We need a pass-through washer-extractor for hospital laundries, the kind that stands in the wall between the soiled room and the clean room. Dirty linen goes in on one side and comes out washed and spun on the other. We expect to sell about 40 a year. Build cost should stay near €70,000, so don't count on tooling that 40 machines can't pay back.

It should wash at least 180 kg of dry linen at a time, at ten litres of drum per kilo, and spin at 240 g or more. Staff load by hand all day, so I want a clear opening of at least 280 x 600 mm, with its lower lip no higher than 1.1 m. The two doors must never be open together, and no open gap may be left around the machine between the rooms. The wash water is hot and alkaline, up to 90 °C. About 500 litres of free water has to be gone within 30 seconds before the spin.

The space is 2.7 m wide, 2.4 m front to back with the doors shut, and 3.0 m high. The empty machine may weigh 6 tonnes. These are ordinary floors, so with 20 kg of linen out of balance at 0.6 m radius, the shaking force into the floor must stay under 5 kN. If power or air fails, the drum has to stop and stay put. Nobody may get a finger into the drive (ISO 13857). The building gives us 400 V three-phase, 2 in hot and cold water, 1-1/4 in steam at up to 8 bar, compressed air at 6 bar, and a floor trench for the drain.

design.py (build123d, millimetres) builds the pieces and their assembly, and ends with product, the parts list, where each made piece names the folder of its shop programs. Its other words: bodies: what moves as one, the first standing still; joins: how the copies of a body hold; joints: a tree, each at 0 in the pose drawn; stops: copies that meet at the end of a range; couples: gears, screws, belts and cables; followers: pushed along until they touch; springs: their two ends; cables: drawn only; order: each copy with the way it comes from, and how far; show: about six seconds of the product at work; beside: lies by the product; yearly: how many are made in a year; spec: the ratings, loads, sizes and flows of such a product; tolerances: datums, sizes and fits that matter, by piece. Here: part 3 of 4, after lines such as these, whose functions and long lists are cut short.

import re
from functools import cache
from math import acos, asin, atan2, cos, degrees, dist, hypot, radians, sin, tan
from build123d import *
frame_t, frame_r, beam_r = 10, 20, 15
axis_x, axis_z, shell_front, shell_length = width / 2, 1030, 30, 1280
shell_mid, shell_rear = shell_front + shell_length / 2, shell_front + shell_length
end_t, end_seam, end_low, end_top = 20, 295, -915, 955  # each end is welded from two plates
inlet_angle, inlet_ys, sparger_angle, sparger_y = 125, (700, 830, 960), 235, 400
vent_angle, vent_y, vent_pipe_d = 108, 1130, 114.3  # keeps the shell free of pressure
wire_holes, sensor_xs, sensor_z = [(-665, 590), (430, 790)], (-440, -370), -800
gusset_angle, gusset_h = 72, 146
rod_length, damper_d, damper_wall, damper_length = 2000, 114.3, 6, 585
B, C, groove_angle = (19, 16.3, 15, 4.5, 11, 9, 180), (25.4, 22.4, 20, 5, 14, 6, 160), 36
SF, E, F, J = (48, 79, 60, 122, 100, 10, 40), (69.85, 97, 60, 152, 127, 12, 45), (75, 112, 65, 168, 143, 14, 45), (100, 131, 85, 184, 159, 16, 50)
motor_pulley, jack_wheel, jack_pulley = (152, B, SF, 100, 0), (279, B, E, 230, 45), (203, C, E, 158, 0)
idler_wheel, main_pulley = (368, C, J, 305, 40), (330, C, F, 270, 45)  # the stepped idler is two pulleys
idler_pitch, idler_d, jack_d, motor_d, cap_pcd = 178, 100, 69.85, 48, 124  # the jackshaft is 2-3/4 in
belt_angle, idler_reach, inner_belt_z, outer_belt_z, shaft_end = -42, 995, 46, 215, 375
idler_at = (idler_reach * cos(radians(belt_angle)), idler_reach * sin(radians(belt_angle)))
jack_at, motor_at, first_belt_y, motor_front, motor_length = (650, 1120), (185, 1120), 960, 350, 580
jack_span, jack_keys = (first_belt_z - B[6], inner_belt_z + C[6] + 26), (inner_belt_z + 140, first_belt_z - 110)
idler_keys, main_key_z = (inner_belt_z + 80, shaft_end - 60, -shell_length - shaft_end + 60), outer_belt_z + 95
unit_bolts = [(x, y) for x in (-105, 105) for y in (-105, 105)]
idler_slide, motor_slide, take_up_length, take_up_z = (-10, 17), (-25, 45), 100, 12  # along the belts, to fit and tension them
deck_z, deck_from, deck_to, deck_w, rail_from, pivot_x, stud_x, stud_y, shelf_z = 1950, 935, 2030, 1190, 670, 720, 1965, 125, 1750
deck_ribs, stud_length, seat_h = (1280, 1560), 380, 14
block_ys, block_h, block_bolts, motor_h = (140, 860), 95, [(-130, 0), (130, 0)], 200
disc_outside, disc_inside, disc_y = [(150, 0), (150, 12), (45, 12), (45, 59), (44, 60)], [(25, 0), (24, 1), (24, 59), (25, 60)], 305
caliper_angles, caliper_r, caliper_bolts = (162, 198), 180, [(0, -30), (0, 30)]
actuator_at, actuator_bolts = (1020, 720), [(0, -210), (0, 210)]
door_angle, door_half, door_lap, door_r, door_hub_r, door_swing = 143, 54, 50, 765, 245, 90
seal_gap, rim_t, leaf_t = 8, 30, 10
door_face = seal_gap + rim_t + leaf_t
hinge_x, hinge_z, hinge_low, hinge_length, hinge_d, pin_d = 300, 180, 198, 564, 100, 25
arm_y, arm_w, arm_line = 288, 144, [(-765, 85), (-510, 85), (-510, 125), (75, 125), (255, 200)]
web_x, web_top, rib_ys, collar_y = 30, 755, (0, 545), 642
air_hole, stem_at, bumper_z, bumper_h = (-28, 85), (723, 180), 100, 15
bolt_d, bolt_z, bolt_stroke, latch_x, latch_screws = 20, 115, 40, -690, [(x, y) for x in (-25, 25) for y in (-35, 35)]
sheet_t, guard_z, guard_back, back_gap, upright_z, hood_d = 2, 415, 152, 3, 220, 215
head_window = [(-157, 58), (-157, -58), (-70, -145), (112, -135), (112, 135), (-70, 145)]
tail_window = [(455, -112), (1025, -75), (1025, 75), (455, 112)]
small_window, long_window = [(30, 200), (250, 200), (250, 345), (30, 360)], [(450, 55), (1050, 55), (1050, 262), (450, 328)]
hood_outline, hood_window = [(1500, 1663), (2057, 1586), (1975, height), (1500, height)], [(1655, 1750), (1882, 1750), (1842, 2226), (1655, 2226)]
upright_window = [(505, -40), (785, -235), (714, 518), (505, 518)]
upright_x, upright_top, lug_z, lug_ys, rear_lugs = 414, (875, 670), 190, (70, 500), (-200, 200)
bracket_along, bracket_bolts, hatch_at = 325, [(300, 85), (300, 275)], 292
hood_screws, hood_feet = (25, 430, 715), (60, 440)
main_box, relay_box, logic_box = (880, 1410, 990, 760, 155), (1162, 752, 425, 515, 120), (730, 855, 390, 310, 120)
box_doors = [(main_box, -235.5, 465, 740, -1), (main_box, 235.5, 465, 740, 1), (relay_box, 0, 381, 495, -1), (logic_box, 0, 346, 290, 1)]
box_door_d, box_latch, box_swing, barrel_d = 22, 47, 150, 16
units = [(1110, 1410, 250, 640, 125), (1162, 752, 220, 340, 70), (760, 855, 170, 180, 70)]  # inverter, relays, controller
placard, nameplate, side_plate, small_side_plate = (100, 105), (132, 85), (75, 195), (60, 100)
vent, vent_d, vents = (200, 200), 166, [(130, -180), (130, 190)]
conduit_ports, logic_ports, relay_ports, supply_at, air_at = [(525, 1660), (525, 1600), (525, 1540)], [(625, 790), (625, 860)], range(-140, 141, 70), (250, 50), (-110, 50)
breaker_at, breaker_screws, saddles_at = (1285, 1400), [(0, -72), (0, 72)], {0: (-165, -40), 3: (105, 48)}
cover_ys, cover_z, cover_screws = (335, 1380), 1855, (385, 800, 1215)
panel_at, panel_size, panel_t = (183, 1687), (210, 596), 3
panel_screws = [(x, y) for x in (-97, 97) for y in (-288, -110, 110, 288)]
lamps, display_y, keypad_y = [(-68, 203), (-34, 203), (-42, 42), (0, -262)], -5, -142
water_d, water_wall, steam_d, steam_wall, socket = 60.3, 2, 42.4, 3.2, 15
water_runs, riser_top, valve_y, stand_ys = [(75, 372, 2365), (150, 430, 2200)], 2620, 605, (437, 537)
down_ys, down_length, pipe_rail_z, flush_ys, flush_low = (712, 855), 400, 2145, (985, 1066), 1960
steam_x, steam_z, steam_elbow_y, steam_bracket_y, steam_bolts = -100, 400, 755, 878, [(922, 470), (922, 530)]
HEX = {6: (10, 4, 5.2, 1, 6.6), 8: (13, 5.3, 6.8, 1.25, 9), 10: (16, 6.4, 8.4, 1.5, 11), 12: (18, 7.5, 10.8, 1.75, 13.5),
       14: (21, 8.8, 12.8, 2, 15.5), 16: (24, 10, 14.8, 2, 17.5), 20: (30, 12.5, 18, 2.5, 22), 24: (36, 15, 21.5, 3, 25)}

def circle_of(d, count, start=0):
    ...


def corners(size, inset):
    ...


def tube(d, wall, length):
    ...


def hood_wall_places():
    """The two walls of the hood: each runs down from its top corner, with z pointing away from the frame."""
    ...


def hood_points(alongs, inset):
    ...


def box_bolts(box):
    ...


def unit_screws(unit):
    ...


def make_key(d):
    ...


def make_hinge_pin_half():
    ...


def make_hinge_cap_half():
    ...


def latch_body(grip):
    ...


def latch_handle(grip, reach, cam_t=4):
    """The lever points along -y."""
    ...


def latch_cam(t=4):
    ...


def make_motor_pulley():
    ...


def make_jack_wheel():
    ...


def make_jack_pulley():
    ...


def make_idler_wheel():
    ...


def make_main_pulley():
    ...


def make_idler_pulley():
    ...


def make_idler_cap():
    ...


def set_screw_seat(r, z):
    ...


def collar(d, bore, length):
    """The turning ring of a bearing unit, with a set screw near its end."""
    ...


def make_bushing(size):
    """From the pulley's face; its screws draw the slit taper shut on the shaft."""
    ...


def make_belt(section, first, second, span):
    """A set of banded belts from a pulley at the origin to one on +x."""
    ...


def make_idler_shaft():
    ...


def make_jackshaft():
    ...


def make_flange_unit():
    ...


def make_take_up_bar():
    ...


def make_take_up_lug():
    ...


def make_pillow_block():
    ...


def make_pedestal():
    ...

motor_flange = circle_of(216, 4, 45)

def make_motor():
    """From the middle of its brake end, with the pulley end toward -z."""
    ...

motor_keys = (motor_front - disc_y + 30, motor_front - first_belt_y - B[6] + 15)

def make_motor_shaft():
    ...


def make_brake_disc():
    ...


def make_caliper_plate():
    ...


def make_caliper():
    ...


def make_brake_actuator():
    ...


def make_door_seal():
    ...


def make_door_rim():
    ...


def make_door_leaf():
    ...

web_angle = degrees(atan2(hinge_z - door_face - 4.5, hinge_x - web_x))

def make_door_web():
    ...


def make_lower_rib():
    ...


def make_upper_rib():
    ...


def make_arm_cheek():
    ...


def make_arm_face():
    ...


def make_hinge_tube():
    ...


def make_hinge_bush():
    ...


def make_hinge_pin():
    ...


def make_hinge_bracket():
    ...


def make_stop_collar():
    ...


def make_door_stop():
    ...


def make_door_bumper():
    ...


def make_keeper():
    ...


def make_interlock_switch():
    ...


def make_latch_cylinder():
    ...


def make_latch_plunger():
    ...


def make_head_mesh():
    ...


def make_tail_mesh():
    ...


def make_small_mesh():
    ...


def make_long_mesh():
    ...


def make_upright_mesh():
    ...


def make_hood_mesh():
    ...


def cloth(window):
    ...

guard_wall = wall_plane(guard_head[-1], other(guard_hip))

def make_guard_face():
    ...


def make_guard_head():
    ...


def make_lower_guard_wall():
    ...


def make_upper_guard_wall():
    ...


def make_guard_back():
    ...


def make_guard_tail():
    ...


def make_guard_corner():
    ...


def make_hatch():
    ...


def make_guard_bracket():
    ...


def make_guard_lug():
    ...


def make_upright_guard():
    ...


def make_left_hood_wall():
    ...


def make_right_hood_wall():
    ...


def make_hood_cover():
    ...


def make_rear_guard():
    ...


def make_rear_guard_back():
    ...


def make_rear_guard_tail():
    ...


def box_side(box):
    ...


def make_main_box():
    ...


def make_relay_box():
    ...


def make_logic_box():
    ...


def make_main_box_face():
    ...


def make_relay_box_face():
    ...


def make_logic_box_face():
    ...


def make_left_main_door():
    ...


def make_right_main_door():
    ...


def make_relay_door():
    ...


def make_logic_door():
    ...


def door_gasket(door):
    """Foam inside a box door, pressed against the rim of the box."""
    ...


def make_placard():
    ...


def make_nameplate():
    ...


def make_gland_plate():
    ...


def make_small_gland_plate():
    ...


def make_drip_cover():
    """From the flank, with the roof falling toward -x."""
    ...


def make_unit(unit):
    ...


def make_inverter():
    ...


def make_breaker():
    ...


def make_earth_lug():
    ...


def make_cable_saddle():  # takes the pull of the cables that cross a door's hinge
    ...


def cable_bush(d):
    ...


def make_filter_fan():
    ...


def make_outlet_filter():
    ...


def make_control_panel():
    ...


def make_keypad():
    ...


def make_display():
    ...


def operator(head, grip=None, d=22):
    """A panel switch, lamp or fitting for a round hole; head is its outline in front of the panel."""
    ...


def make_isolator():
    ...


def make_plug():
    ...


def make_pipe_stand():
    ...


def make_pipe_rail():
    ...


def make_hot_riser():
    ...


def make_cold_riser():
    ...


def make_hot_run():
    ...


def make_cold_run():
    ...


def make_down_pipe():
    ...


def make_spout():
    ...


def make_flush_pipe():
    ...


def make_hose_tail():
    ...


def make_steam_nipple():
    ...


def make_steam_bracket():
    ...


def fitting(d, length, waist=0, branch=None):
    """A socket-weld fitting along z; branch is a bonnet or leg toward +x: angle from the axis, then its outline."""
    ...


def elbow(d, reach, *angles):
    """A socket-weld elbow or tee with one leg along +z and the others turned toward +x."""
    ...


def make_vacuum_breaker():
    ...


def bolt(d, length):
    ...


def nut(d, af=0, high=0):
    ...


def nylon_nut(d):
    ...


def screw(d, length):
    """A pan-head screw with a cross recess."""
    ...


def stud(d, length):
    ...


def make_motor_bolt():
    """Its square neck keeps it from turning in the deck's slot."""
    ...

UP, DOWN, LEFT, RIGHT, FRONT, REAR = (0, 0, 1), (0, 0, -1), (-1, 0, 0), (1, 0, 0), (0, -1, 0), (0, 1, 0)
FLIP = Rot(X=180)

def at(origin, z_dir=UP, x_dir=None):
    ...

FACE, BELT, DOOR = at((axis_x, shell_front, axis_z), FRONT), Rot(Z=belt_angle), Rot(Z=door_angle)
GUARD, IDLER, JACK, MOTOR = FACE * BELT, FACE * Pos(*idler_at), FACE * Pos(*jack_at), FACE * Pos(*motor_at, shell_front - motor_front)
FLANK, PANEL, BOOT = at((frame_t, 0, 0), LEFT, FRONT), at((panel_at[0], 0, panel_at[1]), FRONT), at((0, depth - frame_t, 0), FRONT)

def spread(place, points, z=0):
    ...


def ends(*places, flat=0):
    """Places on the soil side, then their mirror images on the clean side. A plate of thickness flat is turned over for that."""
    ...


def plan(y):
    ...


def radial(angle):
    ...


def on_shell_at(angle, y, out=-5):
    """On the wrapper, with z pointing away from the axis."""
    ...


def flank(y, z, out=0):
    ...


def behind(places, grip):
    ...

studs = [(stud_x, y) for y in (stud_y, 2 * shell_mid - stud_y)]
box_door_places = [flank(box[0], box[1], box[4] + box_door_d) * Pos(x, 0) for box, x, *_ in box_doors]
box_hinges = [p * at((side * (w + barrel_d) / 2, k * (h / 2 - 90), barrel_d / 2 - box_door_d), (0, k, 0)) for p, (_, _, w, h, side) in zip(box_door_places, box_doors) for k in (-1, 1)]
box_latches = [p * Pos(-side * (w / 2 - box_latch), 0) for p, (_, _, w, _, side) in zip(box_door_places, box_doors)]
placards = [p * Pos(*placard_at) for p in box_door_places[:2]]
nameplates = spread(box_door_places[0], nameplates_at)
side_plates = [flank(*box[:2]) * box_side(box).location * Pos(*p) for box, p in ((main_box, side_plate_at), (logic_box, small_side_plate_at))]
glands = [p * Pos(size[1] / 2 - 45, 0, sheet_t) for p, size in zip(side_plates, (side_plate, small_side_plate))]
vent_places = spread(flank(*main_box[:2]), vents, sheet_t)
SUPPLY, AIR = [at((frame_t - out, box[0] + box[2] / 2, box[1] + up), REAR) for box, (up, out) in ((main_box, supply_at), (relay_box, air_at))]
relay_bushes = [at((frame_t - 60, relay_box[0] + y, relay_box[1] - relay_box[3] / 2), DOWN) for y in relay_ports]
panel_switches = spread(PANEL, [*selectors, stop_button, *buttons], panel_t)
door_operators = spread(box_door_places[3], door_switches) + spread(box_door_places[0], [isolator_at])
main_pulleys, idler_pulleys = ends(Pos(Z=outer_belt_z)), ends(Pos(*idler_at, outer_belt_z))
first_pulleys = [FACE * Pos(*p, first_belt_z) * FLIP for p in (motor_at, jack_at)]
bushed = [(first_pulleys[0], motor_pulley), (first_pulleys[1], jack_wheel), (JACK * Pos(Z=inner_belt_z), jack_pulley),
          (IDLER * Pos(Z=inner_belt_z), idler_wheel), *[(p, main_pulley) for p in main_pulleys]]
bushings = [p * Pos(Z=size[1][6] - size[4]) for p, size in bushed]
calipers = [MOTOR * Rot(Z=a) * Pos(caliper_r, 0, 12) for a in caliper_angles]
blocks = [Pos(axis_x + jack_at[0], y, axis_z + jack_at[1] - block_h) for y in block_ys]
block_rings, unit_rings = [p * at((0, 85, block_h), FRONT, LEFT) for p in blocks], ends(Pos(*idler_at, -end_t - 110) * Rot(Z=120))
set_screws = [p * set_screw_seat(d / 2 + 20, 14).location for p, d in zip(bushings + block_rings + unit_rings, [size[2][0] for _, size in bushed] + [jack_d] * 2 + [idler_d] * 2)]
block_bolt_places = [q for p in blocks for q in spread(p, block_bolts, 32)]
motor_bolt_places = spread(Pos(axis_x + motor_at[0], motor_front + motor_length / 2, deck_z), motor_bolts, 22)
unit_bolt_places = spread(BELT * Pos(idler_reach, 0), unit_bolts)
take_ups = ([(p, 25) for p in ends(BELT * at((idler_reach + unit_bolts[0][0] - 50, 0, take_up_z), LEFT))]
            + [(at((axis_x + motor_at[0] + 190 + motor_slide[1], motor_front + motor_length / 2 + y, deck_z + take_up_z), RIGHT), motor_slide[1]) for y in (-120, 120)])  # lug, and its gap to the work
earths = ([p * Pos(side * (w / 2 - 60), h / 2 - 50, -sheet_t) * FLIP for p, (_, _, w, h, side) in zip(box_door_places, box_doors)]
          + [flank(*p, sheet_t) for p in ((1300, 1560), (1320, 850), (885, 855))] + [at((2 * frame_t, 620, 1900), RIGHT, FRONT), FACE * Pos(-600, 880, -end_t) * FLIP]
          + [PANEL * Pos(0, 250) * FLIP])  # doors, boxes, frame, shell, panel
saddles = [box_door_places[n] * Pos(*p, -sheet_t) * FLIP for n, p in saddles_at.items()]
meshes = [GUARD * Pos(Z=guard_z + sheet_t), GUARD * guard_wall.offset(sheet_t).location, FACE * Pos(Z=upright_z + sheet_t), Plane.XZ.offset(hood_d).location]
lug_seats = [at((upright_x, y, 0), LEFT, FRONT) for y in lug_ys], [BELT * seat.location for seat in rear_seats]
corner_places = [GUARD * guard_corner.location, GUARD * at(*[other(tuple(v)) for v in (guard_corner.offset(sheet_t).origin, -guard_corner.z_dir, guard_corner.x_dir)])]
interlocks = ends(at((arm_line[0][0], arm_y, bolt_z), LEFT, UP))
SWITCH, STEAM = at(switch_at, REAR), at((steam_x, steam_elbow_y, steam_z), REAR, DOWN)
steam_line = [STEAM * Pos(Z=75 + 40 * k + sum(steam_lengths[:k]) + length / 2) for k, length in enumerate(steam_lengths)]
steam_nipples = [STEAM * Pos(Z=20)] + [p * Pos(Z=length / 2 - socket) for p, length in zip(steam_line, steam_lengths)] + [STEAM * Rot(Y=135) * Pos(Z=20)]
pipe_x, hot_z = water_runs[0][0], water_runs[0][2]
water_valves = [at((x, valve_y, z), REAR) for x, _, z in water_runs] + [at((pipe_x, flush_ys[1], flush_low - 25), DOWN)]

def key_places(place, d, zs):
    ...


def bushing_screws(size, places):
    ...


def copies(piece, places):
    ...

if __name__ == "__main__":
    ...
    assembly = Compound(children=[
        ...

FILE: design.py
        *copies(nut(24), [Pos(*p, z) for z in (shelf_z + 20, shelf_z - HEX[24][2], deck_z - frame_t - seat_h - HEX[24][2], deck_z + seat_h) for p in studs]),  # Tension nut
        MOTOR * make_motor(),  # Motor-1
        MOTOR * make_motor_shaft(),  # Motor shaft-1
        *copies(make_motor_bolt(), behind(motor_bolt_places, 22 + frame_t)),  # Motor bolt
        *copies(nylon_nut(16), motor_bolt_places),  # Motor nut
        MOTOR * make_caliper_plate(),  # Caliper plate-1
        *copies(bolt(12, 30), spread(MOTOR, motor_flange, 12)),  # Caliper plate bolt, thread lock
        MOTOR * Pos(Z=motor_front - disc_y) * make_brake_disc(),  # Brake disc-1

        MOTOR * at((-motor_d / 2 - 20, 0, motor_front - disc_y + 38), LEFT) * stud(10, 20),  # Disc set screw, thread lock-1
        *copies(make_caliper(), calipers),  # Caliper
        *copies(bolt(10, 90), [q for p in calipers for q in spread(p, caliper_bolts, 78)]),  # Caliper bolt, thread lock
        Pos(*actuator_at, deck_z) * make_brake_actuator(),  # Brake actuator-1
        *copies(bolt(12, 20), spread(Pos(*actuator_at, deck_z), actuator_bolts, 8)),  # Actuator bolt, thread lock
        *copies(make_pedestal(), [at((axis_x + jack_at[0], y, deck_z), FRONT) for y in block_ys]),  # Pedestal
        *copies(make_pillow_block(), blocks),  # Pillow block
        *copies(collar(95, jack_d, 150), block_rings),  # Pillow block ring
        *copies(bolt(20, 70), block_bolt_places),  # Block bolt
        *copies(nylon_nut(20), behind(block_bolt_places, 32 + frame_t)),  # Block nut
        JACK * make_jackshaft(),  # Jackshaft-1
        *copies(make_flange_unit(), ends(BELT * Pos(idler_reach, 0, -end_t) * FLIP)),  # Flange unit
        *copies(collar(130, idler_d, 108), unit_rings),  # Flange unit ring
        *copies(make_take_up_bar(), ends(BELT * Pos(idler_reach + unit_bolts[0][0], 0))),  # Take-up bar
        *copies(bolt(20, 90), ends(*[p * Pos(Z=15) for p in unit_bolt_places[:2]])),  # Take-up bolt
        *copies(bolt(20, 80), ends(*[p * Pos(Z=3) for p in unit_bolt_places[2:]])),  # Unit bolt
        *copies(tube(37, 8, 3), behind(ends(*unit_bolt_places), end_t + 25) + ends(*unit_bolt_places[2:])),  # Unit washer
        *copies(nylon_nut(20), behind(ends(*unit_bolt_places), end_t + 28)),  # Unit nut
        *copies(make_take_up_lug(), [p for p, _ in take_ups]),  # Take-up lug
        *copies(bolt(12, take_up_length), [p * Pos(Z=take_up_length - gap) for p, gap in take_ups]),  # Take-up screw
        *copies(nut(12), [p * Pos(Z=20) for p, _ in take_ups]),  # Take-up nut
        IDLER * make_idler_shaft(),  # Idler shaft-1
        *copies(make_key(motor_d), key_places(MOTOR, motor_d, motor_keys)),  # Motor key
        *copies(make_key(jack_d), key_places(JACK, jack_d, jack_keys)),  # Jack key
        *copies(make_key(idler_d), key_places(IDLER, idler_d, idler_keys)),  # Idler key

        *copies(make_key(F[0]), ends(*key_places(Pos(), F[0], [main_key_z]))),  # Main key
        bushed[0][0] * make_motor_pulley(),  # Motor pulley-1
        bushed[1][0] * make_jack_wheel(),  # Jack wheel-1
        bushed[2][0] * make_jack_pulley(),  # Jack pulley-1
        bushed[3][0] * make_idler_wheel(),  # Idler wheel-1
        *copies(make_main_pulley(), main_pulleys),  # Main pulley
        bushings[0] * make_bushing(SF),  # Motor bushing-1
        *copies(make_bushing(E), bushings[1:3]),  # Jack bushing
        bushings[3] * make_bushing(J),  # Idler bushing-1
        *copies(make_bushing(F), bushings[4:]),  # Main bushing
        *bushing_screws(SF, bushings[:1]),  # Motor bushing screw, thread lock
        *bushing_screws(E, bushings[1:3]),  # Jack bushing screw, thread lock
        *bushing_screws(J, bushings[3:4]),  # Idler bushing screw, thread lock
        *bushing_screws(F, bushings[4:]),  # Main bushing screw, thread lock
        *copies(stud(10, 20), set_screws),  # Set screw, thread lock

        *copies(make_idler_pulley(), idler_pulleys),  # Idler pulley
        *copies(make_idler_cap(), ends(Pos(*idler_at, shaft_end))),  # Idler cap
        *copies(bolt(10, 25), ends(*spread(Pos(*idler_at), circle_of(cap_pcd, 3, 60), shaft_end + 10))),  # Idler cap screw, thread lock
        *copies(bolt(20, 45), ends(Pos(*idler_at, shaft_end + 10))),  # Idler end screw, thread lock
        first_pulleys[0] * make_belt(B, motor_pulley[0], jack_wheel[0], dist(motor_at, jack_at)),  # First belt-1
        IDLER * at((0, 0, inner_belt_z), UP, Vector(jack_at) - idler_at) * make_belt(C, idler_wheel[0], jack_pulley[0], dist(idler_at, jack_at)),  # Second belt-1
        *copies(make_belt(C, main_pulley[0], idler_pitch, idler_reach), ends(BELT * Pos(Z=outer_belt_z))),  # Final belt

        *copies(make_door_seal(), ends(DOOR * Pos(Z=seal_gap - 10))),  # Door seal
        *copies(make_door_rim(), ends(DOOR * Pos(Z=seal_gap), flat=rim_t)),  # Door rim
        *copies(make_door_leaf(), ends(DOOR * Pos(Z=seal_gap + rim_t), flat=leaf_t)),  # Door leaf
        *copies(make_arm_cheek(), ends(plan(arm_y - arm_w / 2 + 10), plan(arm_y + arm_w / 2), flat=10)),  # Arm cheek
        *copies(cable_bush(20), ends(at((air_hole[0], arm_y + arm_w / 2, air_hole[1]), REAR))),  # Hose bush
        *copies(make_arm_face(), [FACE * plan(arm_y), at((axis_x, shell_rear, axis_z + arm_y))]),  # Arm face
        *copies(make_door_web(), ends(Pos(web_x, 0, door_face + 4.6) * Rot(Y=-web_angle) * Pos(Z=-5), flat=10)),  # Door web
        *copies(make_lower_rib(), ends(plan(rib_ys[0] + 6), flat=12)),  # Lower rib
        *copies(make_upper_rib(), ends(plan(rib_ys[1] + 6), flat=12)),  # Upper rib
        *copies(make_hinge_tube(), ends(at((hinge_x, hinge_low, hinge_z), REAR))),  # Hinge tube
        *copies(make_stop_collar(), ends(plan(collar_y + 10) * Pos(hinge_x, hinge_z), flat=10)),  # Stop collar
        *copies(make_hinge_bush(), ends(at((hinge_x, hinge_low - 5, hinge_z), REAR), at((hinge_x, hinge_low + hinge_length + 5, hinge_z), FRONT))),  # Hinge bush
        *copies(make_hinge_bracket(), ends(plan(hinge_low - 5), plan(hinge_low + hinge_length + 31), flat=25)),  # Hinge bracket
        *copies(make_hinge_pin(), ends(at((hinge_x, hinge_low - 30, hinge_z), REAR))),  # Hinge pin
        *copies(stud(10, 40), ends(*[Pos(hinge_x, y, hinge_z + pin_d / 2 + 40) for y in (hinge_low - 17.5, hinge_low + hinge_length + 18.5)])),  # Pin set screw, thread lock
        *copies(make_door_stop(), ends(plan(collar_y + 15), flat=20)),  # Door stop
        *copies(make_door_bumper(), ends(at((hinge_x - 12 - bumper_h, collar_y + 5, bumper_z), RIGHT))),  # Door bumper
        *copies(make_keeper(), [FACE * plan(arm_y) * Pos(arm_line[0][0], 0), at((axis_x + arm_line[0][0], shell_rear, axis_z + arm_y))]),  # Keeper
        *copies(make_interlock_switch(), interlocks),  # Interlock switch
        *copies(bolt(6, 50), [q for p in interlocks for q in spread(p, [(-22, 0), (22, 0)], 36)]),  # Interlock screw, thread lock
        *copies(make_latch_cylinder(), ends(Pos(latch_x, arm_y, arm_line[0][1]))),  # Latch cylinder
        *copies(make_latch_plunger(), ends(at((latch_x, arm_y, bolt_z), LEFT))),  # Latch plunger
        *copies(bolt(6, 70), ends(*spread(Pos(latch_x, arm_y), latch_screws, arm_line[0][1] + 60))),  # Latch screw, thread lock

        GUARD * make_guard_face(),  # Guard face-1
        *copies(make_guard_head(), ends(BELT)),  # Guard head
        GUARD * make_lower_guard_wall(),  # Lower guard wall-1
        GUARD * make_upper_guard_wall(),  # Upper guard wall-1
        GUARD * make_guard_tail(),  # Guard tail-1
        GUARD * make_guard_back(),  # Guard back-1
        *copies(make_guard_corner(), corner_places),  # Guard corner
        GUARD * Pos(hatch_at, 0, guard_z + sheet_t + 25) * FLIP * make_hatch(),  # Hatch-1
        meshes[0] * make_head_mesh(),  # Head mesh-1
        meshes[0] * cloth(head_window),  # Head cloth-1
        meshes[0] * make_tail_mesh(),  # Tail mesh-1
        meshes[0] * cloth(tail_window),  # Tail cloth-1
        meshes[1] * make_small_mesh(),  # Small mesh-1
        meshes[1] * cloth(small_window),  # Small cloth-1
        meshes[1] * make_long_mesh(),  # Long mesh-1
        meshes[1] * cloth(long_window),  # Long cloth-1
        GUARD * make_guard_bracket(),  # Guard bracket-1
        *copies(bolt(10, 20), spread(GUARD * guard_wall.location, bracket_bolts, sheet_t + 5)),  # Guard bolt, thread lock
        *copies(nut(10), behind(spread(GUARD * guard_wall.location, bracket_bolts), 0)),  # Guard nut
        FACE * make_upright_guard(),  # Upright guard-1
        meshes[2] * make_upright_mesh(),  # Upright mesh-1
        meshes[2] * cloth(upright_window),  # Upright cloth-1
        *copies(make_guard_lug(), [FACE * p * Pos(Z=-10) for p in lug_seats[0]] + ends(*[p * Pos(Z=-10) for p in lug_seats[1]], flat=10)[4:]),  # Guard lug
        *copies(bolt(8, 12), [FACE * p * Pos(0, lug_z, sheet_t) for p in lug_seats[0]] + ends(*[p * Pos(0, lug_z, sheet_t) for p in lug_seats[1]])[4:]),  # Lug screw, thread lock
        ends(BELT)[1] * make_rear_guard(),  # Rear guard-1
        ends(BELT)[1] * make_rear_guard_tail(),  # Rear guard tail-1
        ends(BELT * Pos(Z=gusset_h))[1] * make_rear_guard_back(),  # Rear guard back-1
        hood_wall_places()[0].location * make_left_hood_wall(),  # Left hood wall-1
        hood_wall_places()[1].location * make_right_hood_wall(),  # Right hood wall-1
        Plane.XZ.location * make_hood_cover(),  # Hood cover-1
        meshes[3] * make_hood_mesh(),  # Hood mesh-1
        meshes[3] * cloth(hood_window),  # Hood cloth-1
        *copies(bolt(6, 12), spread(Plane.XZ.location, sum(hood_points(hood_feet, 40), []), sheet_t)),  # Hood bolt, thread lock
        *copies(screw(6.3, 13), spread(Plane.XZ.location, sum(hood_points(hood_screws, 17), []), hood_d)),  # Hood screw

        flank(*main_box[:2]) * make_main_box(),  # Main box-1
        flank(*relay_box[:2]) * make_relay_box(),  # Relay box-1
        flank(*logic_box[:2]) * make_logic_box(),  # Logic box-1
        flank(*main_box[:2], main_box[4] - sheet_t) * make_main_box_face(),  # Main box face-1
        flank(*relay_box[:2], relay_box[4] - sheet_t) * make_relay_box_face(),  # Relay box face-1
        flank(*logic_box[:2], logic_box[4] - sheet_t) * make_logic_box_face(),  # Logic box face-1
        *copies(bolt(8, 12), [flank(*p, sheet_t) for box in (main_box, relay_box, logic_box) for p in box_bolts(box)]),  # Box screw, thread lock
        flank(*units[0][:2], sheet_t) * make_inverter(),  # Inverter-1
        flank(*units[1][:2], sheet_t) * make_unit(units[1]),  # Relay unit-1
        flank(*units[2][:2], sheet_t) * make_unit(units[2]),  # Controller-1
        *copies(bolt(8, 16), [flank(*p, sheet_t + 3) for unit in units for p in unit_screws(unit)]),  # Unit screw, thread lock
        flank(*breaker_at, sheet_t) * make_breaker(),  # Breaker-1
        *copies(screw(4.2, 9.5), spread(flank(*breaker_at), breaker_screws, sheet_t + 3)),  # Breaker screw
        *copies(tube(25, 9.5, 10), earths[:-1]),  # Earth boss
        earths[-1] * tube(25, 9.5, 10),  # Panel earth boss-1
        *copies(make_cable_saddle(), saddles),  # Cable saddle
        *copies(make_earth_lug(), [p * Pos(Z=10) for p in earths]),  # Earth lug
        *copies(bolt(6, 10), [p * Pos(Z=11) for p in earths]),  # Earth screw, thread lock
        *copies(cable_bush(40), [flank(*p, sheet_t) for p in conduit_ports + logic_ports] + relay_bushes + ends(*spread(Pos(), wire_holes))),  # Cable bush
        vent_places[0] * make_filter_fan(),  # Filter fan-1
        vent_places[1] * make_outlet_filter(),  # Outlet filter-1
        *copies(screw(4.2, 9.5), [q for p in vent_places for q in spread(p, corners(vent, 8), 2)]),  # Vent screw
        box_door_places[0] * make_left_main_door(),  # Left main door-1
        box_door_places[1] * make_right_main_door(),  # Right main door-1
        box_door_places[2] * make_relay_door(),  # Relay door-1
        box_door_places[3] * make_logic_door(),  # Logic door-1
        *copies(door_gasket(box_doors[0]), box_door_places[:2]),  # Main door gasket
        box_door_places[2] * door_gasket(box_doors[2]),  # Relay door gasket-1
        box_door_places[3] * door_gasket(box_doors[3]),  # Logic door gasket-1
        *copies(make_hinge_pin_half(), box_hinges),  # Box hinge pin
        *copies(make_hinge_cap_half(), box_hinges),  # Box hinge cap
        *copies(latch_body(box_door_d + sheet_t), box_latches),  # Box latch
        *copies(nut(22, 28, 5), behind(box_latches, sheet_t)),  # Box latch nut
        *copies(latch_handle(box_door_d + sheet_t, 50), box_latches),  # Box handle
        *copies(latch_cam(), [p * Pos(Z=-box_door_d - sheet_t) * Rot(Z=90 + 90 * door[4]) for p, door in zip(box_latches, box_doors)]),  # Box cam
        *copies(make_placard(), placards),  # Placard
        *copies(make_nameplate(), nameplates),  # Nameplate
        side_plates[0] * make_gland_plate(),  # Gland plate-1
        side_plates[1] * make_small_gland_plate(),  # Small gland plate-1
        *copies(screw(4.2, 9.5), [q for p, size, t in zip(placards + nameplates + side_plates, (placard, placard, nameplate, nameplate, side_plate[::-1], small_side_plate[::-1]), (1, 1, 1, 1, 2, 2)) for q in spread(p, corners(size, 8), t)]),  # Plate screw
        *copies(operator([(17, 0), (17, 12), (15, 12), (15, 34)]), glands),  # Conduit gland
        SUPPLY * operator([(26, 0), (26, 12), (22, 12), (22, 40)], d=40),  # Supply gland-1
        AIR * operator([(15, 0), (15, 8), (6, 8), (6, 30)]),  # Air coupling-1
        behind([SUPPLY], sheet_t)[0] * nut(40, 46, 6),  # Supply gland nut-1
        *copies(make_plug(), [flank(*box[:2]) * box_side(box).location * Pos(0, box[4] - 28) for box in (main_box, logic_box)]),  # Plug
        *copies(operator([(17, 0), (17, 14)], (8, 36, 28)), panel_switches[:2] + door_operators[:2]),  # Selector
        door_operators[2] * make_isolator(),  # Isolator-1
        panel_switches[2] * operator([(15, 0), (15, 12), (10, 12), (10, 20), (20, 20), (20, 28), (12, 34)]),  # Stop button-1
        *copies(operator([(16, 0), (16, 9), (12, 9), (12, 13)]), panel_switches[3:]),  # Push button
        *copies(nut(22, 28, 5), behind(panel_switches, panel_t) + behind(door_operators + glands + [AIR], sheet_t)),  # Ring nut
        *copies(operator([(8, 0), (8, 3), (4, 7)], d=12), spread(PANEL, lamps, panel_t)),  # Lamp
        *copies(nut(12, 15, 4), behind(spread(PANEL, lamps), 0)),  # Lamp nut
        PANEL * make_control_panel(),  # Control panel-1
        PANEL * Pos(0, keypad_y, panel_t) * make_keypad(),  # Keypad-1
        PANEL * Pos(0, display_y, panel_t) * make_display(),  # Display-1
        *copies(screw(4, 8), behind(spread(PANEL, [(x, y) for x in (-55, 55) for y in (display_y, keypad_y)]), 0)),  # Keypad screw
        *copies(screw(4, 8), spread(PANEL, panel_screws, panel_t)),  # Panel screw, thread lock
        Pos(frame_t, 0, cover_z) * make_drip_cover(),  # Drip cover-1
        *copies(screw(6, 12), [flank(y, cover_z + 28, sheet_t) for y in cover_screws]),  # Cover screw, thread lock

        Pos(2 * frame_t, 0) * make_pipe_stand(),  # Pipe stand-1
        at((2 * frame_t, 0, pipe_rail_z), REAR) * make_pipe_rail(),  # Pipe rail-1
        at(water_runs[0], UP, REAR) * elbow(water_d, 55, 90),  # Water elbow-1
        at(water_runs[1], UP, REAR) * elbow(water_d, 55, 90, 180),  # Water tee-1
        Pos(*water_runs[0]) * Pos(Z=40) * make_hot_riser(),  # Hot riser-1
        Pos(*water_runs[1]) * Pos(Z=40) * make_cold_riser(),  # Cold riser-1
        at(water_runs[0], REAR) * Pos(Z=40) * make_hot_run(),  # Hot run-1
        at(water_runs[1], REAR) * Pos(Z=40) * make_cold_run(),  # Cold run-1
        *copies(fitting(water_d, 80, 0, (90, [(20, 0), (20, 70), (32, 70), (32, 130)])), water_valves),  # Water valve
        *copies(fitting(water_d, 50, 24), [Pos(x, y, riser_top + 25 - socket) for x, y, _ in water_runs]),  # Water union
        *copies(make_spout(), [at((pipe_x, y, hot_z), way, UP) for y, way in zip(down_ys, (REAR, LEFT))]),  # Spout
        *copies(make_down_pipe(), [at((pipe_x, y, hot_z), UP, way) for y, way in zip(down_ys, (REAR, LEFT))]),  # Down pipe
        Pos(pipe_x, flush_ys[0], flush_low) * make_hose_tail(),  # Hose tail-1
        Pos(pipe_x, flush_ys[1], flush_low) * make_flush_pipe(),  # Flush pipe-1
        at((pipe_x, flush_ys[0], riser_top), UP, REAR) * make_vacuum_breaker(),  # Vacuum breaker-1
        Pos(pipe_x, flush_ys[0], 2240) * tube(76, (76 - water_d) / 2, 350),  # Flush hose-1
        *copies(tube(79, 1.5, 16), [Pos(pipe_x, flush_ys[0], z) for z in (2260, 2555)]),  # Hose clip
        Pos(frame_t, 0) * make_steam_bracket(),  # Steam bracket-1
        *copies(bolt(8, 16), [flank(*p, 8) for p in steam_bolts]),  # Steam bracket screw, thread lock

        STEAM * elbow(steam_d, 35, 135),  # Steam elbow-1
        *copies(make_steam_nipple(), steam_nipples + [on_shell_at(sparger_angle, sparger_y)]),  # Steam nipple
        *copies(fitting(steam_d, 45, 22), steam_line[::2]),  # Steam union
        steam_line[1] * Rot(Z=180) * fitting(steam_d, 90, 0, (50, [(22, 0), (22, 62), (12, 70), (12, 105)])),  # Steam valve-1
        steam_line[3] * fitting(steam_d, 130, 0, (135, [(24, 0), (24, 90), (16, 90), (16, 104)])),  # Steam strainer-1
        STEAM * Rot(Y=135) * Pos(Z=140) * fitting(steam_d, 130, 30),  # Steam coupling-1
    ])


# What each piece is

def full(name):
    """The machine shakes, so screws go in with thread lock, but for those that have a lock nut, cut their own thread or go into plastics."""
    dry = ("Motor bolt", "Pivot bolt", "Block bolt", "Unit bolt", "Take-up bolt", "Take-up screw", "Excursion switch screw", "Plate screw", "Vent screw", "Hood screw", "Breaker screw", "Keypad screw")
    return name + ", thread lock" * (name.endswith(("bolt", "screw")) and name not in dry)


def made(material, finish, *names, **more):
    return {name: {"folder": re.sub("[ -]", "_", name.lower()), "material": material, "finish": finish, **more} for name in names}


def bought(what, material, finish, *names, **more):
    return {name: {"bought": what, "material": material, "finish": finish, **more} for name in names}


def standard(what, *names, finish="zinc steel", **more):
    return {full(name): {"bought": what, "finish": finish, **more} for name in names}


def thread(d, pitch, low, high, male=True, xy=(0, 0)):
    return {"male": male, "d": d, "pitch": pitch, "from": [*xy, low], "to": [*xy, high]}


def set_screw_thread(bore, d):
    return [{"male": False, "d": 10, "pitch": 1.5, "from": tuple(set_screw_seat(bore / 2, 14).origin), "to": tuple(set_screw_seat(d / 2, 14).origin)}]


STEEL, SHEET, INOX, IRON, EPDM = "mild steel S235", "steel DC01", "stainless steel 304", "cast iron", "rubber EPDM"

GREY, DARK, BLACK, BRIGHT = "#b0b3b4 paint", "#a2a6a7 paint", "black plastic", "stainless steel"
M22, M4 = {"threads": [thread(22, 1, 0, -32)]}, {"threads": [thread(4, 0.7, 0, 6.5, False, (x, 0)) for x in (-55, 55)]}
pieces = {
    **made(STEEL, GREY, "Panel leg", "Drive leg", "Rear left leg", "Rear right leg", "Head plate", "Foot", "Bulkhead", "Front bulkhead", "Notch plate", "Shim", "Sill", "Beam", "Extension bracket", "Lifting link", "Switch bracket",
           "Hanger", "Bail", "Deck", "Deck rail", "Deck rib", "Pedestal", "Caliper plate", "Idler cap", "Pipe stand", "Pipe rail", "Steam bracket"),
    **made(STEEL, GREY, "Bail plate", threads=[thread(24, 3, 0, 20, False)]),
    **made(STEEL, DARK, "Stool", "Shoe", "Damper tube", "Damper cap", "Gusset", "Stud shelf", "Arm cheek", "Arm face", "Door web", "Lower rib", "Upper rib", "Hinge tube", "Stop collar",
           "Hinge bracket", "Door stop", "Keeper", "Guard bracket", "Guard lug", "Take-up bar", "Take-up lug"),
    **made(INOX, DARK, "Lower end plate", "Upper end plate", "Bearing boss", "Door rim", "Door leaf"),
    **made(INOX, BRIGHT, "Drain wrapper", "Inlet wrapper", "Plain wrapper", "Lower flange", "Upper flange", "Inlet stub", "Sump", "Sump roof", "Sump flange", "Sight pad", "Sight frame", "Bearing carrier",
           "Stub shaft", "Hub tube", "Partition", "Drum skin", "Drum head", "Pocket door", "Pocket ledge", "Hinge pin", "Striker", "Vent pipe", "Hose nipple",
           "Hot riser", "Cold riser", "Hot run", "Cold run", "Spout", "Down pipe", "Hose tail", "Flush pipe", "Steam nipple"),
    **made(SHEET, GREY, "Guard face", "Guard head", "Lower guard wall", "Upper guard wall", "Guard tail", "Guard corner", "Hatch", "Head mesh", "Tail mesh", "Small mesh", "Long mesh",
           "Upright guard", "Upright mesh", "Rear guard", "Rear guard tail", "Left hood wall", "Right hood wall", "Hood cover", "Hood mesh", "Main box", "Relay box", "Logic box",
           "Main box face", "Relay box face", "Logic box face", "Left main door", "Right main door", "Relay door", "Logic door", "Drip cover", "Guard back", "Rear guard back", "Skirt"),
    **made(SHEET, "dark grey paint", "Gland plate", "Small gland plate"),
    **made(IRON, "blackened steel", "Motor pulley", "Jack wheel", "Jack pulley", "Idler wheel", "Idler pulley", "Main pulley", "Bearing cover", "Brake disc", "Damper piston"),
    **made("steel C45", GREY, "Idler shaft", "Jackshaft"),
    **made("spring steel", "blackened steel", "Spring"),
    **made("phosphor bronze", "bronze", "Hinge bush"),
    **made("aluminium 5052-H32", "white paint", "Placard", "Control panel"),
    **made("aluminium 5052-H32", "black paint", "Nameplate"),
    **made(EPDM, "black rubber", "Sight gasket", "Drain gasket"),
    **standard("ISO4017 M6x10", "Earth screw"),
    **standard("ISO4017 M6x12", "Hood bolt"), **standard("ISO4017 M6x16", "Boot screw"), **standard("ISO4017 M6x50", "Interlock screw"), **standard("ISO4017 M6x55", "Excursion switch screw"),
    **standard("ISO4017 M6x70", "Latch screw"), **standard("ISO4017 M8x12", "Lug screw", "Box screw", "Skirt screw"), **standard("ISO4017 M8x16", "Unit screw", "Steam bracket screw"),
    **standard("ISO4017 M10x20", "Guard bolt"), **standard("ISO4017 M10x25", "Idler cap screw"), **standard("ISO4017 M10x90", "Caliper bolt"), **standard("ISO4017 M12x20", "Actuator bolt"),
    **standard("ISO4017 M10x40", "Motor bushing screw"), **standard("ISO4017 M12x45", "Jack bushing screw"), **standard("ISO4017 M14x45", "Main bushing screw"),
    **standard("ISO4017 M16x50", "Idler bushing screw"), **standard("ISO4017 M12x25", "Damper bolt"), **standard("ISO4017 M12x30", "Drain bolt", "Caliper plate bolt"),
    **standard(f"ISO4017 M12x{take_up_length}", "Take-up screw"), **standard("ISO4017 M16x35", "Switch bracket bolt"), **standard("ISO4017 M16x40", "Leg bolt", "Ring bolt"),
    **standard("ISO4017 M16x60", "Carrier bolt"), **standard("ISO4017 M20x45", "Idler end screw"), **standard("ISO4017 M20x70", "Block bolt"),
    **standard("ISO4017 M20x75", "Pivot bolt"), **standard("ISO4017 M20x80", "Unit bolt"), **standard("ISO4017 M20x90", "Take-up bolt"), **standard("ISO4017 M24x55", "Top bolt"),
    **standard("ISO7040 M6", "Excursion switch nut"), **standard("ISO7040 M6", "Sight nut", material=INOX, finish=BRIGHT), **standard("ISO7040 M16", "Motor nut"),
    **standard("ISO7040 M20", "Pivot nut", "Block nut", "Unit nut"), **standard("ISO4032 M12", "Take-up nut"), **standard("ISO4032 M24", "Rod nut", "Bail nut", "Tension nut"),
    **standard("ISO7089 M6", "Boot washer", "Excursion switch washer"), **standard("ISO7089 M20", "Unit washer"), **standard(f"ROD M24x{rod_length}", "Hanger rod"), **standard(f"ROD M24x{stud_length}", "Tension stud"),
    **standard("ISO4026 M10x20", "Disc set screw", "Set screw"), **standard("ISO4026 M10x40", "Pin set screw"), **standard("ISO7045 M4x8", "Panel screw", "Keypad screw"),
    **standard("ISO7045 M6x12", "Cover screw"), **standard("TAPPING 4.2x9.5", "Plate screw", "Vent screw", "Breaker screw"), **standard("TAPPING 6.3x13", "Hood screw"),
    **standard("ORING 212x5", "Carrier O-ring", finish="black rubber", material=EPDM),
    **bought("cup head square neck bolt ISO 8678 M16 x 55, class 8.8", "steel", "zinc steel", "Motor bolt", threads=[thread(16, 2, -8, -55)]),
    **bought("spherical washer with conical seat DIN 6319, for M24", "steel", "blackened steel", "Spherical washer"),
    **standard("ROD M6x35", "Sight stud", material=INOX, finish=BRIGHT),
    **bought("weld-on earth boss 25 x 10, M6", STEEL, "steel", "Earth boss", threads=[thread(6, 1, 0, 10, False)]), **bought("ring terminal M6", "copper", "tin", "Earth lug"),
    **bought("weld-on earth boss 25 x 10, M6, aluminium", "aluminium 5052-H32", "aluminium", "Panel earth boss", threads=[thread(6, 1, 0, 10, False)]),
    **bought("weld-on cable saddle 54 x 29, with cable ties", STEEL, GREY, "Cable saddle"),
    **bought("weld nut M20 x 1.5, stainless", INOX, BRIGHT, "Sensor socket", threads=[thread(20, 1.5, 0, HEX[20][2], False)]),
    **bought("level sensor 0 to 100 mbar, 24 V, M20 x 1.5 with sealing ring", INOX, BRIGHT, "Level sensor", threads=[thread(20, 1.5, 0, -16)]),
    **bought("temperature sensor Pt100, M20 x 1.5 with sealing ring", INOX, BRIGHT, "Temperature probe", threads=[thread(20, 1.5, 0, -16)]),
    **bought("woven wire cloth with 5 mm openings, cut to size", STEEL, "dark grey paint", "Head cloth", "Tail cloth", "Small cloth", "Long cloth", "Upright cloth", "Hood cloth"),
    **bought("inflatable EPDM door seal 24 x 10, spliced, with air stem, 1.3 bar", EPDM, "black rubber", "Door seal"),
    **bought("rubber buffer 20 x 15 with stud M6", "rubber CR", "black rubber", "Door bumper", threads=[thread(6, 1, 0, -10)]),
    **bought("weld nut M10", STEEL, GREY, "Guard nut", threads=[thread(10, 1.5, 0, HEX[10][2], False)]),
    **bought("weld nut M16", STEEL, GREY, "Leg nut", "Switch bracket nut", threads=[thread(16, 2, 0, HEX[16][2], False)]),
    **bought("weld nut M24", STEEL, GREY, "Top nut", threads=[thread(24, 3, 0, HEX[24][2], False)]),
    **bought("panel nut M22 x 1", "brass", "nickel", "Ring nut", "Box latch nut", threads=[thread(22, 1, 0, 5, False)]),
    **bought("panel nut M22 x 1, stainless", INOX, BRIGHT, "Pocket latch nut", threads=[thread(22, 1, 0, 5, False)]),
    **bought("panel nut M12 x 1", "brass", "nickel", "Lamp nut", threads=[thread(12, 1, 0, 4, False)]),
    **bought("bearing lock nut KMK20 with locking screw, M100 x 2", "steel", "steel", "Lock nut", threads=[thread(100, 2, 0, 18, False)]),
    **bought("grease nipple DIN 71412 A, M10", "steel", "zinc steel", "Grease nipple", threads=[thread(10, 1.5, 0, -6)]),
    **bought("rubber buffer 90 x 65 with stud M16", "rubber CR", "grey rubber", "Buffer", threads=[thread(16, 2, 0, -20)]),
    **bought("spherical roller bearing 22220, 100 x 180 x 46", "bearing steel 100Cr6", "steel", "Bearing outer ring", "Bearing inner ring"),
    **bought("toroidal roller bearing C 2220, 100 x 180 x 46", "bearing steel 100Cr6", "steel", "Floating outer ring", "Floating inner ring"),  # lets the shaft grow with heat
    **bought("locating ring FRB 5/180", "steel", "steel", "Locating ring"),
    **bought("rotary shaft seal 120 x 150 x 12, FKM", "rubber FKM", "black rubber", "Shaft seal"),
    **bought("rotary shaft seal 120 x 150 x 12, EPDM", EPDM, "black rubber", "Bath seal"),
    **bought("EPDM foam strip 11 x 22, self-adhesive, cut to length", EPDM, "black rubber", "Main door gasket", "Relay door gasket", "Logic door gasket"),
    **bought("rotary shaft seal 90 x 110 x 12, NBR", "rubber NBR", "black rubber", "Cover seal"),
    **bought("pillow block unit with spherical roller bearing, shaft 2-3/4 in, centre height 95", IRON, "dark grey paint", "Pillow block"),
    **bought("pillow block unit with spherical roller bearing, shaft 2-3/4 in, centre height 95", "bearing steel 100Cr6", "steel", "Pillow block ring", threads=set_screw_thread(jack_d, 95)),
    **bought("flanged bearing unit, shaft 100, bolts 210 apart", IRON, "dark grey paint", "Flange unit"),
    **bought("flanged bearing unit, shaft 100, bolts 210 apart", "bearing steel 100Cr6", "steel", "Flange unit ring", threads=set_screw_thread(idler_d, 130)),
    **bought("parallel key DIN6885 A 14 x 9 x 56", "steel C45", "steel", "Motor key"),
    **bought("parallel key DIN6885 A 20 x 12 x 70", "steel C45", "steel", "Jack key", "Main key"),
    **bought("parallel key DIN6885 A 28 x 16 x 90", "steel C45", "steel", "Idler key"),
    **bought("taper bushing QD SF, bore 48", IRON, "blackened steel", "Motor bushing", threads=set_screw_thread(SF[0], SF[3])),
    **bought("taper bushing QD E, bore 2-3/4 in", IRON, "blackened steel", "Jack bushing", threads=set_screw_thread(E[0], E[3])),
    **bought("taper bushing QD J, bore 100", IRON, "blackened steel", "Idler bushing", threads=set_screw_thread(J[0], J[3])),
    **bought("taper bushing QD F, bore 75", IRON, "blackened steel", "Main bushing", threads=set_screw_thread(F[0], F[3])),
    **bought("set of three banded V-belts 3/BX62", "rubber CR", "black rubber", "First belt"),
    **bought("set of two banded V-belts 3/CX173", "rubber CR", "black rubber", "Second belt"),
    **bought("set of two banded V-belts 3/CX107", "rubber CR", "black rubber", "Final belt"),
    **bought("three-phase inverter motor 400 V 30 kW, 1470 rpm, 3600 at most, two shaft ends", IRON, "dark grey paint", "Motor", grams=210000, threads=[thread(12, 1.75, -24, 0, False, p) for p in motor_flange]),
    **bought("three-phase inverter motor 400 V 30 kW, 1470 rpm, 3600 at most, two shaft ends", "steel C45", "steel", "Motor shaft"),
    **bought("hydraulic brake caliper for a 12 mm disc", "aluminium", "black paint", "Caliper"),
    **bought("spring-applied air cylinder with master cylinder and reservoir, frees at 6 bar", "aluminium", "aluminium", "Brake actuator", grams=4500),
    **bought("air-operated drain valve 8 in", INOX, "#2c2c2c paint", "Drain valve", "Drain poppet"),
    **bought("spring-extended air cylinder 50 x 40 with locking plunger", "aluminium", "dark grey paint", "Latch cylinder"),
    **bought("spring-extended air cylinder 50 x 40 with locking plunger", INOX, "chrome", "Latch plunger"),
    **bought("door interlock switch 24 V 2 A, two contacts", "PA6-GF30", BLACK, "Interlock switch"),
    **bought("plunger limit switch 24 V 2 A, trips at 1.5 of 6 mm", "zinc", BLACK, "Excursion switch"), **bought("plunger limit switch 24 V 2 A, trips at 1.5 of 6 mm", INOX, BRIGHT, "Excursion plunger"),
    **bought("weld-on bullet hinge 16 x 100, stainless", INOX, BRIGHT, "Pocket hinge pin", "Pocket hinge cap"),
    **bought("weld-on bullet hinge 16 x 100", STEEL, GREY, "Box hinge pin", "Box hinge cap"),
    **bought("quarter-turn latch with detent, stainless, grip 10", INOX, BRIGHT, "Pocket handle", "Pocket cam"),
    **bought("quarter-turn latch with detent, stainless, grip 10", INOX, BRIGHT, "Pocket latch", threads=[thread(22, 1, 0, -10)]),
    **bought("quarter-turn latch with L handle and detent, grip 24", "zinc", "chrome", "Box handle", "Box cam"),
    **bought("quarter-turn latch with L handle and detent, grip 24", "zinc", "chrome", "Box latch", threads=[thread(22, 1, 0, -24)]),
    **bought("inverter 400 V 30 kW, loss 750 W, with heat sink, fan and line filter", "aluminium", "dark grey plastic", "Inverter", grams=22000),
    **bought("circuit breaker 400 V 80 A, three poles, with control fuses 2 A", "PA6", "grey plastic", "Breaker", grams=1200),
    **bought("filter fan 400 V 40 W, 300 m3/h, splash-proof IP55", "ABS V0", "grey plastic", "Filter fan"), **bought("outlet filter 200 x 200, splash-proof IP55", "ABS V0", "grey plastic", "Outlet filter"),
    **bought("relay and pilot valve unit 24 V, with one changeover relay for both door latches and air regulators for 6 and 1.3 bar", "galvanised steel DX51D", "zinc steel", "Relay unit", grams=2500),
    **bought("programmable controller 24 V with 400 V power supply", "galvanised steel DX51D", "zinc steel", "Controller", grams=1200),
    **bought("keypad, 30 keys, 24 V", "PC", BLACK, "Keypad", **M4), **bought("display module, two lines, 24 V", "PC", BLACK, "Display", **M4),
    **bought("selector switch 22 mm, 24 V", "PA6", BLACK, "Selector", **M22), **bought("push button 22 mm, 24 V", "PA6", BLACK, "Push button", **M22),
    **bought("emergency stop button 22 mm, 24 V", "PA6", "red plastic", "Stop button", **M22), **bought("door isolator switch 400 V 80 A", "PA6", BLACK, "Isolator", **M22),
    **bought("conduit gland 22 mm", "brass", "nickel", "Conduit gland", **M22), **bought("pilot lamp 12 mm, 24 V", "PC", BLACK, "Lamp", threads=[thread(12, 1, 0, -32)]),
    **bought("bulkhead coupling for compressed air, M22", "brass", "nickel", "Air coupling", **M22),
    **bought("cable gland M40 x 1.5", "brass", "nickel", "Supply gland", threads=[thread(40, 1.5, 0, -32)]),
    **bought("gland nut M40 x 1.5", "brass", "nickel", "Supply gland nut", threads=[thread(40, 1.5, 0, 6, False)]),
    **bought("hole plug 16", EPDM, "black rubber", "Plug"), **bought("cable bush for a 40 hole", EPDM, "black rubber", "Cable bush"), **bought("cable bush for a 20 hole", EPDM, "black rubber", "Hose bush"),
    **bought("toughened glass 10 mm, drilled", "glass", "clear", "Sight glass"),
    **bought("EPDM gasket strip 50 x 3, spliced and punched", EPDM, "black rubber", "Shell gasket"),
    **bought("EPDM boot extrusion 240 x 34, spliced", EPDM, "black rubber", "Boot"),
    **bought("EPDM water hose, bore 60", EPDM, "black rubber", "Flush hose"), **bought("hose clip 70 to 90", INOX, BRIGHT, "Hose clip"),
    **bought("socket-weld elbow 2 in", INOX, BRIGHT, "Water elbow"), **bought("air-operated water valve 2 in, socket-weld", INOX, BRIGHT, "Water valve"),
    **bought("union 2 in, for the supply pipe", INOX, BRIGHT, "Water union"), **bought("socket-weld tee 2 in", INOX, BRIGHT, "Water tee"),
    **bought("chemical manifold 2 in, four inlets with check valves", INOX, BRIGHT, "Chemical inlet"),
    **bought("vacuum breaker 2 in", INOX, BRIGHT, "Vacuum breaker"), **bought("socket-weld elbow 1-1/4 in, 45 degrees", INOX, BRIGHT, "Steam elbow"),
    **bought("socket-weld union 1-1/4 in", INOX, BRIGHT, "Steam union"), **bought("air-operated angle-seat steam valve 1-1/4 in, socket-weld", INOX, BRIGHT, "Steam valve"),
    **bought("Y strainer 1-1/4 in, socket-weld", "cast steel", "black paint", "Steam strainer"), **bought("steam hose coupling 1-1/4 in", INOX, BRIGHT, "Steam coupling"),
}


# Order of assembly. End 0 is the soil side and end 1 the clean side

def named(text, k=0):
    """Copy names from a list: 'Rod' is rod k + 1, '3 Nut' are the three nuts that go with it, 'Nut-2..5' is a run of numbers."""
    names = []
    for item in re.split(r", | \+ ", text):
        count, name, first, last = re.fullmatch(r"(?:(\d+) )?(.+?)(?:-(\d+)(?:\.\.(\d+))?)?", item).groups(default="")
        first, last = (int(first), int(last or first)) if first else (k * int(count or 1) + 1, (k + 1) * int(count or 1))
        names += [f"{full(name)}-{n}" for n in range(first, last + 1)]
    return names


def put(text, way=None, far=200, k=0, **more):
    """One step for each entry of the list; entries joined by + go in together."""
    return [{"put": named(item, k), **({"from": way, "travel": far} if way else {}), **more} for item in text.split(", ")]


def group(name, steps, way=None, far=0, **more):
    return [{"group": name, "steps": steps}, {"put": ["@" + name], **({"from": way, "travel": far} if way else {}), **more}]


def every(count, steps):
    return [step for k in range(count) for step in steps(k)]


def members(steps):
    return [name for step in steps for name in (members(step["steps"]) if "group" in step else step["put"]) if name[0] != "@"]


def point(place, *local):
    return tuple(round(v, 3) for v in (place * Pos(*local)).position)


def normal(place, sign=1):
    return tuple(round(sign * v, 6) for v in Plane(place).z_dir)


OUT, IN, SIDE, ENDS = (FRONT, REAR), (REAR, FRONT), (LEFT, RIGHT), ("soil", "clean")
door_names, door_boxes = ("Left main door", "Right main door", "Relay door", "Logic door"), ("Main box", "Main box", "Relay box", "Logic box")
door_gaskets = ("Main door gasket-1", "Main door gasket-2", "Relay door gasket-1", "Logic door gasket-1")


def drum_head_steps(n):
    out, inward = OUT[n // 3], IN[n // 3]
    return group(f"drum head {n + 1}", put("Drum head", k=n) + put("Pocket door, Pocket ledge, 2 Pocket hinge pin + 2 Pocket hinge cap, 2 Pocket latch + 2 Pocket handle", out, 60, n)
                 + put("2 Pocket latch nut, 2 Pocket cam", inward, 40, n), out, 500)


cylinder_steps = (put("Hub tube") + every(2, lambda k: put("Stub shaft", OUT[k], 200, k)) + every(3, lambda k: put("Partition", radial(door_angle + 60 + 120 * k), 100, k))
                  + every(6, drum_head_steps) + every(3, lambda k: put("Drum skin", radial(door_angle + 120 * k), 500, k)))
tub_steps = (put("Drain wrapper") + put("Inlet wrapper", radial(150), 500) + put("Plain wrapper", radial(30), 500)
             + every(4, lambda n: put("Lower flange, Upper flange", OUT[n // 2], 60, n)) + put("3 Inlet stub, Chemical inlet, Hose nipple", radial(inlet_angle), 60)
             + put("Vent pipe", radial(vent_angle), 60) + put("Steam nipple-8", radial(sparger_angle), 60) + put("Striker", LEFT, 50)
             + group("sump", put("Sump") + put("Sump roof", UP, 50) + put("Sump flange", LEFT, 50) + put("2 Sensor socket", REAR, 30), DOWN, 200)
             + put("Level sensor + Temperature probe", REAR, 100))


def earth_steps(n):
    return put("Earth boss, Earth lug, Earth screw", normal(earths[n]), 20, n)


def take_up_steps(n):
    lug, gap = Plane(take_ups[n][0]), take_ups[n][1]
    path = [tuple(lug.z_dir * (gap + 22)), tuple(lug.x_dir * 400) if n < 2 else (0, 0, 400)]
    return group(f"take-up {n + 1}", put("Take-up screw", k=n) + put("Take-up nut", tuple(-lug.z_dir), 80, n), path=path)


def ring_bolt_steps(k):
    """The bolts beside the keeper and under the guard come in from the side."""
    run, out = lambda *spans: " + ".join(f"Ring bolt-{48 * k + a}..{48 * k + b}" for a, b in spans), OUT[k][1]
    return (put(run((47, 47)), path=[[0, 45 * out, 0], [-100, 0, 100]]) + put(run((24, 27)), path=[[0, 75 * out, 0], list(Vector(radial(belt_angle + 90)) * 350)])
            + put(run((39, 39)) + ", " + run((1, 23), (28, 38), (40, 46), (48, 48)), OUT[k], 50))


def end_steps(k):
    lugs = ("Guard lug-1..2, Guard bracket, Guard back-1", "Guard lug-3..6, Rear guard back-1")[k]
    plates = (put("Lower end plate", k=k) + put("Upper end plate", UP, 100, k) + put("Bearing boss, Gusset, Keeper, 2 Hinge bracket, Door stop, Take-up lug, Sight pad, " + lugs, OUT[k], 200, k)
              + put("2 Stool, Stud shelf", IN[k], 100, k) + put("2 Shoe", DOWN, 50, k) + put("2 Damper tube", UP, 100, k) + earth_steps(8) * (1 - k))
    fittings = (put("Flange unit + Flange unit ring", IN[k], 100, k) + put(f"Take-up bar + Unit washer-{2 * k + 9}..{2 * k + 10}, 2 Take-up bolt + 2 Unit bolt", OUT[k], 100, k) + put("4 Unit washer, 4 Unit nut", IN[k], 40, k)
                + take_up_steps(k) + put("Door bumper", RIGHT, 20, k) + put(f"Cable bush-{2 * k + 11}..{2 * k + 12}", OUT[k], 20)
                + put(f"10 Sight stud, Sight gasket-{2 * k + 1}, Sight glass, Sight gasket-{2 * k + 2}, Sight frame, 10 Sight nut", OUT[k], 50, k))
    carrier = put("Bearing carrier", k=k) + put(f"Shaft seal-{k + 1}, Bath seal-{2 * k + 2}, Bath seal-{2 * k + 1}", IN[k], 100, k) + put("Carrier O-ring", k=k, in_place="wound")
    return (put("Shell gasket", OUT[k], 50, k) + group(ENDS[k] + " end", plates + fittings, OUT[k], 500)
            + ring_bolt_steps(k) + group(ENDS[k] + " carrier", carrier, OUT[k], 450))


def bearing_steps(k):
    rings = ("Locating ring-1, Floating outer ring-1 + Floating inner ring-1, Locating ring-2", "Locating ring-3, Bearing outer ring-1 + Bearing inner ring-1, Locating ring-4")[k]
    return (put(rings + ", Lock nut", OUT[k], 320, k) + group(ENDS[k] + " cover", put("Bearing cover", k=k) + put("Cover seal", OUT[k], 30, k), OUT[k], 260)
            + put("8 Carrier bolt", OUT[k], 70, k) + put("Grease nipple", UP, 20, k))


def set_screw_steps(n):
    return put("Set screw", normal(set_screws[n]), 60 if n < 6 else 25, n)


def pulley_steps(key, pulley, bushing, n, way, k=0):
    return put(key, RIGHT, 20) + put(f"{pulley}, {bushing}-{k + 1}", way, 400) + put(f"3 {bushing} screw", way, 60, k) + set_screw_steps(n)


deck_steps = (put("2 Tension stud", UP, 100) + put("Tension nut-1..2, Tension nut-5..6, Spherical washer-1..2", UP, 320) + put("Tension nut-3..4", DOWN, 90) + group(
    "deck", put("Deck") + put("2 Deck rib", DOWN, 100) + every(2, lambda k: put("Deck rail", OUT[k], 50, k))
    + put("2 Pedestal, Take-up lug-3..4, Motor + Motor shaft", UP, 70) + put("4 Motor bolt", DOWN, 70) + put("Motor nut-1..2, Motor nut-3..4", UP, 28) + take_up_steps(2) + take_up_steps(3)
    + put("Caliper plate", FRONT, 130) + put("4 Caliper plate bolt", FRONT, 40) + put("Motor key-1", RIGHT, 20) + put("Brake disc", FRONT, 100) + put("Disc set screw", LEFT, 40)
    + every(2, lambda k: put("Caliper", radial(caliper_angles[k]), 70, k)) + put("4 Caliper bolt", FRONT, 100)
    + put("Brake actuator, 2 Actuator bolt, 2 Pillow block + 2 Pillow block ring, 4 Block bolt", UP, 80)
    + put("4 Block nut", path=[[0, 0, -30], [0, 100, 0], [0, 0, 400]]) + put("Jackshaft", FRONT, 1200) + set_screw_steps(6) + set_screw_steps(7)
    + pulley_steps("Motor key-2", "Motor pulley", "Motor bushing", 0, REAR) + pulley_steps("Jack key-2", "Jack wheel", "Jack bushing", 1, REAR) + put("First belt", in_place="wound"), UP, 200)
    + put("Spherical washer-3..4, Tension nut-7..8", UP, 120) + every(2, lambda k: put("Pivot bolt", OUT[k], 90, k) + put("Pivot nut", IN[k], 40, k)))


def interlock_steps(k):
    return put("Interlock switch, 2 Interlock screw", LEFT, 55, k)


shell_steps = (tub_steps + end_steps(1) + group("cylinder", cylinder_steps, FRONT, 1800) + end_steps(0) + bearing_steps(1)
               + bearing_steps(0) + put("Idler shaft", FRONT, 1800) + set_screw_steps(8) + set_screw_steps(9)
               + deck_steps + put("Drain gasket, Drain valve + Drain poppet, 4 Drain bolt", LEFT, 50) + interlock_steps(1))
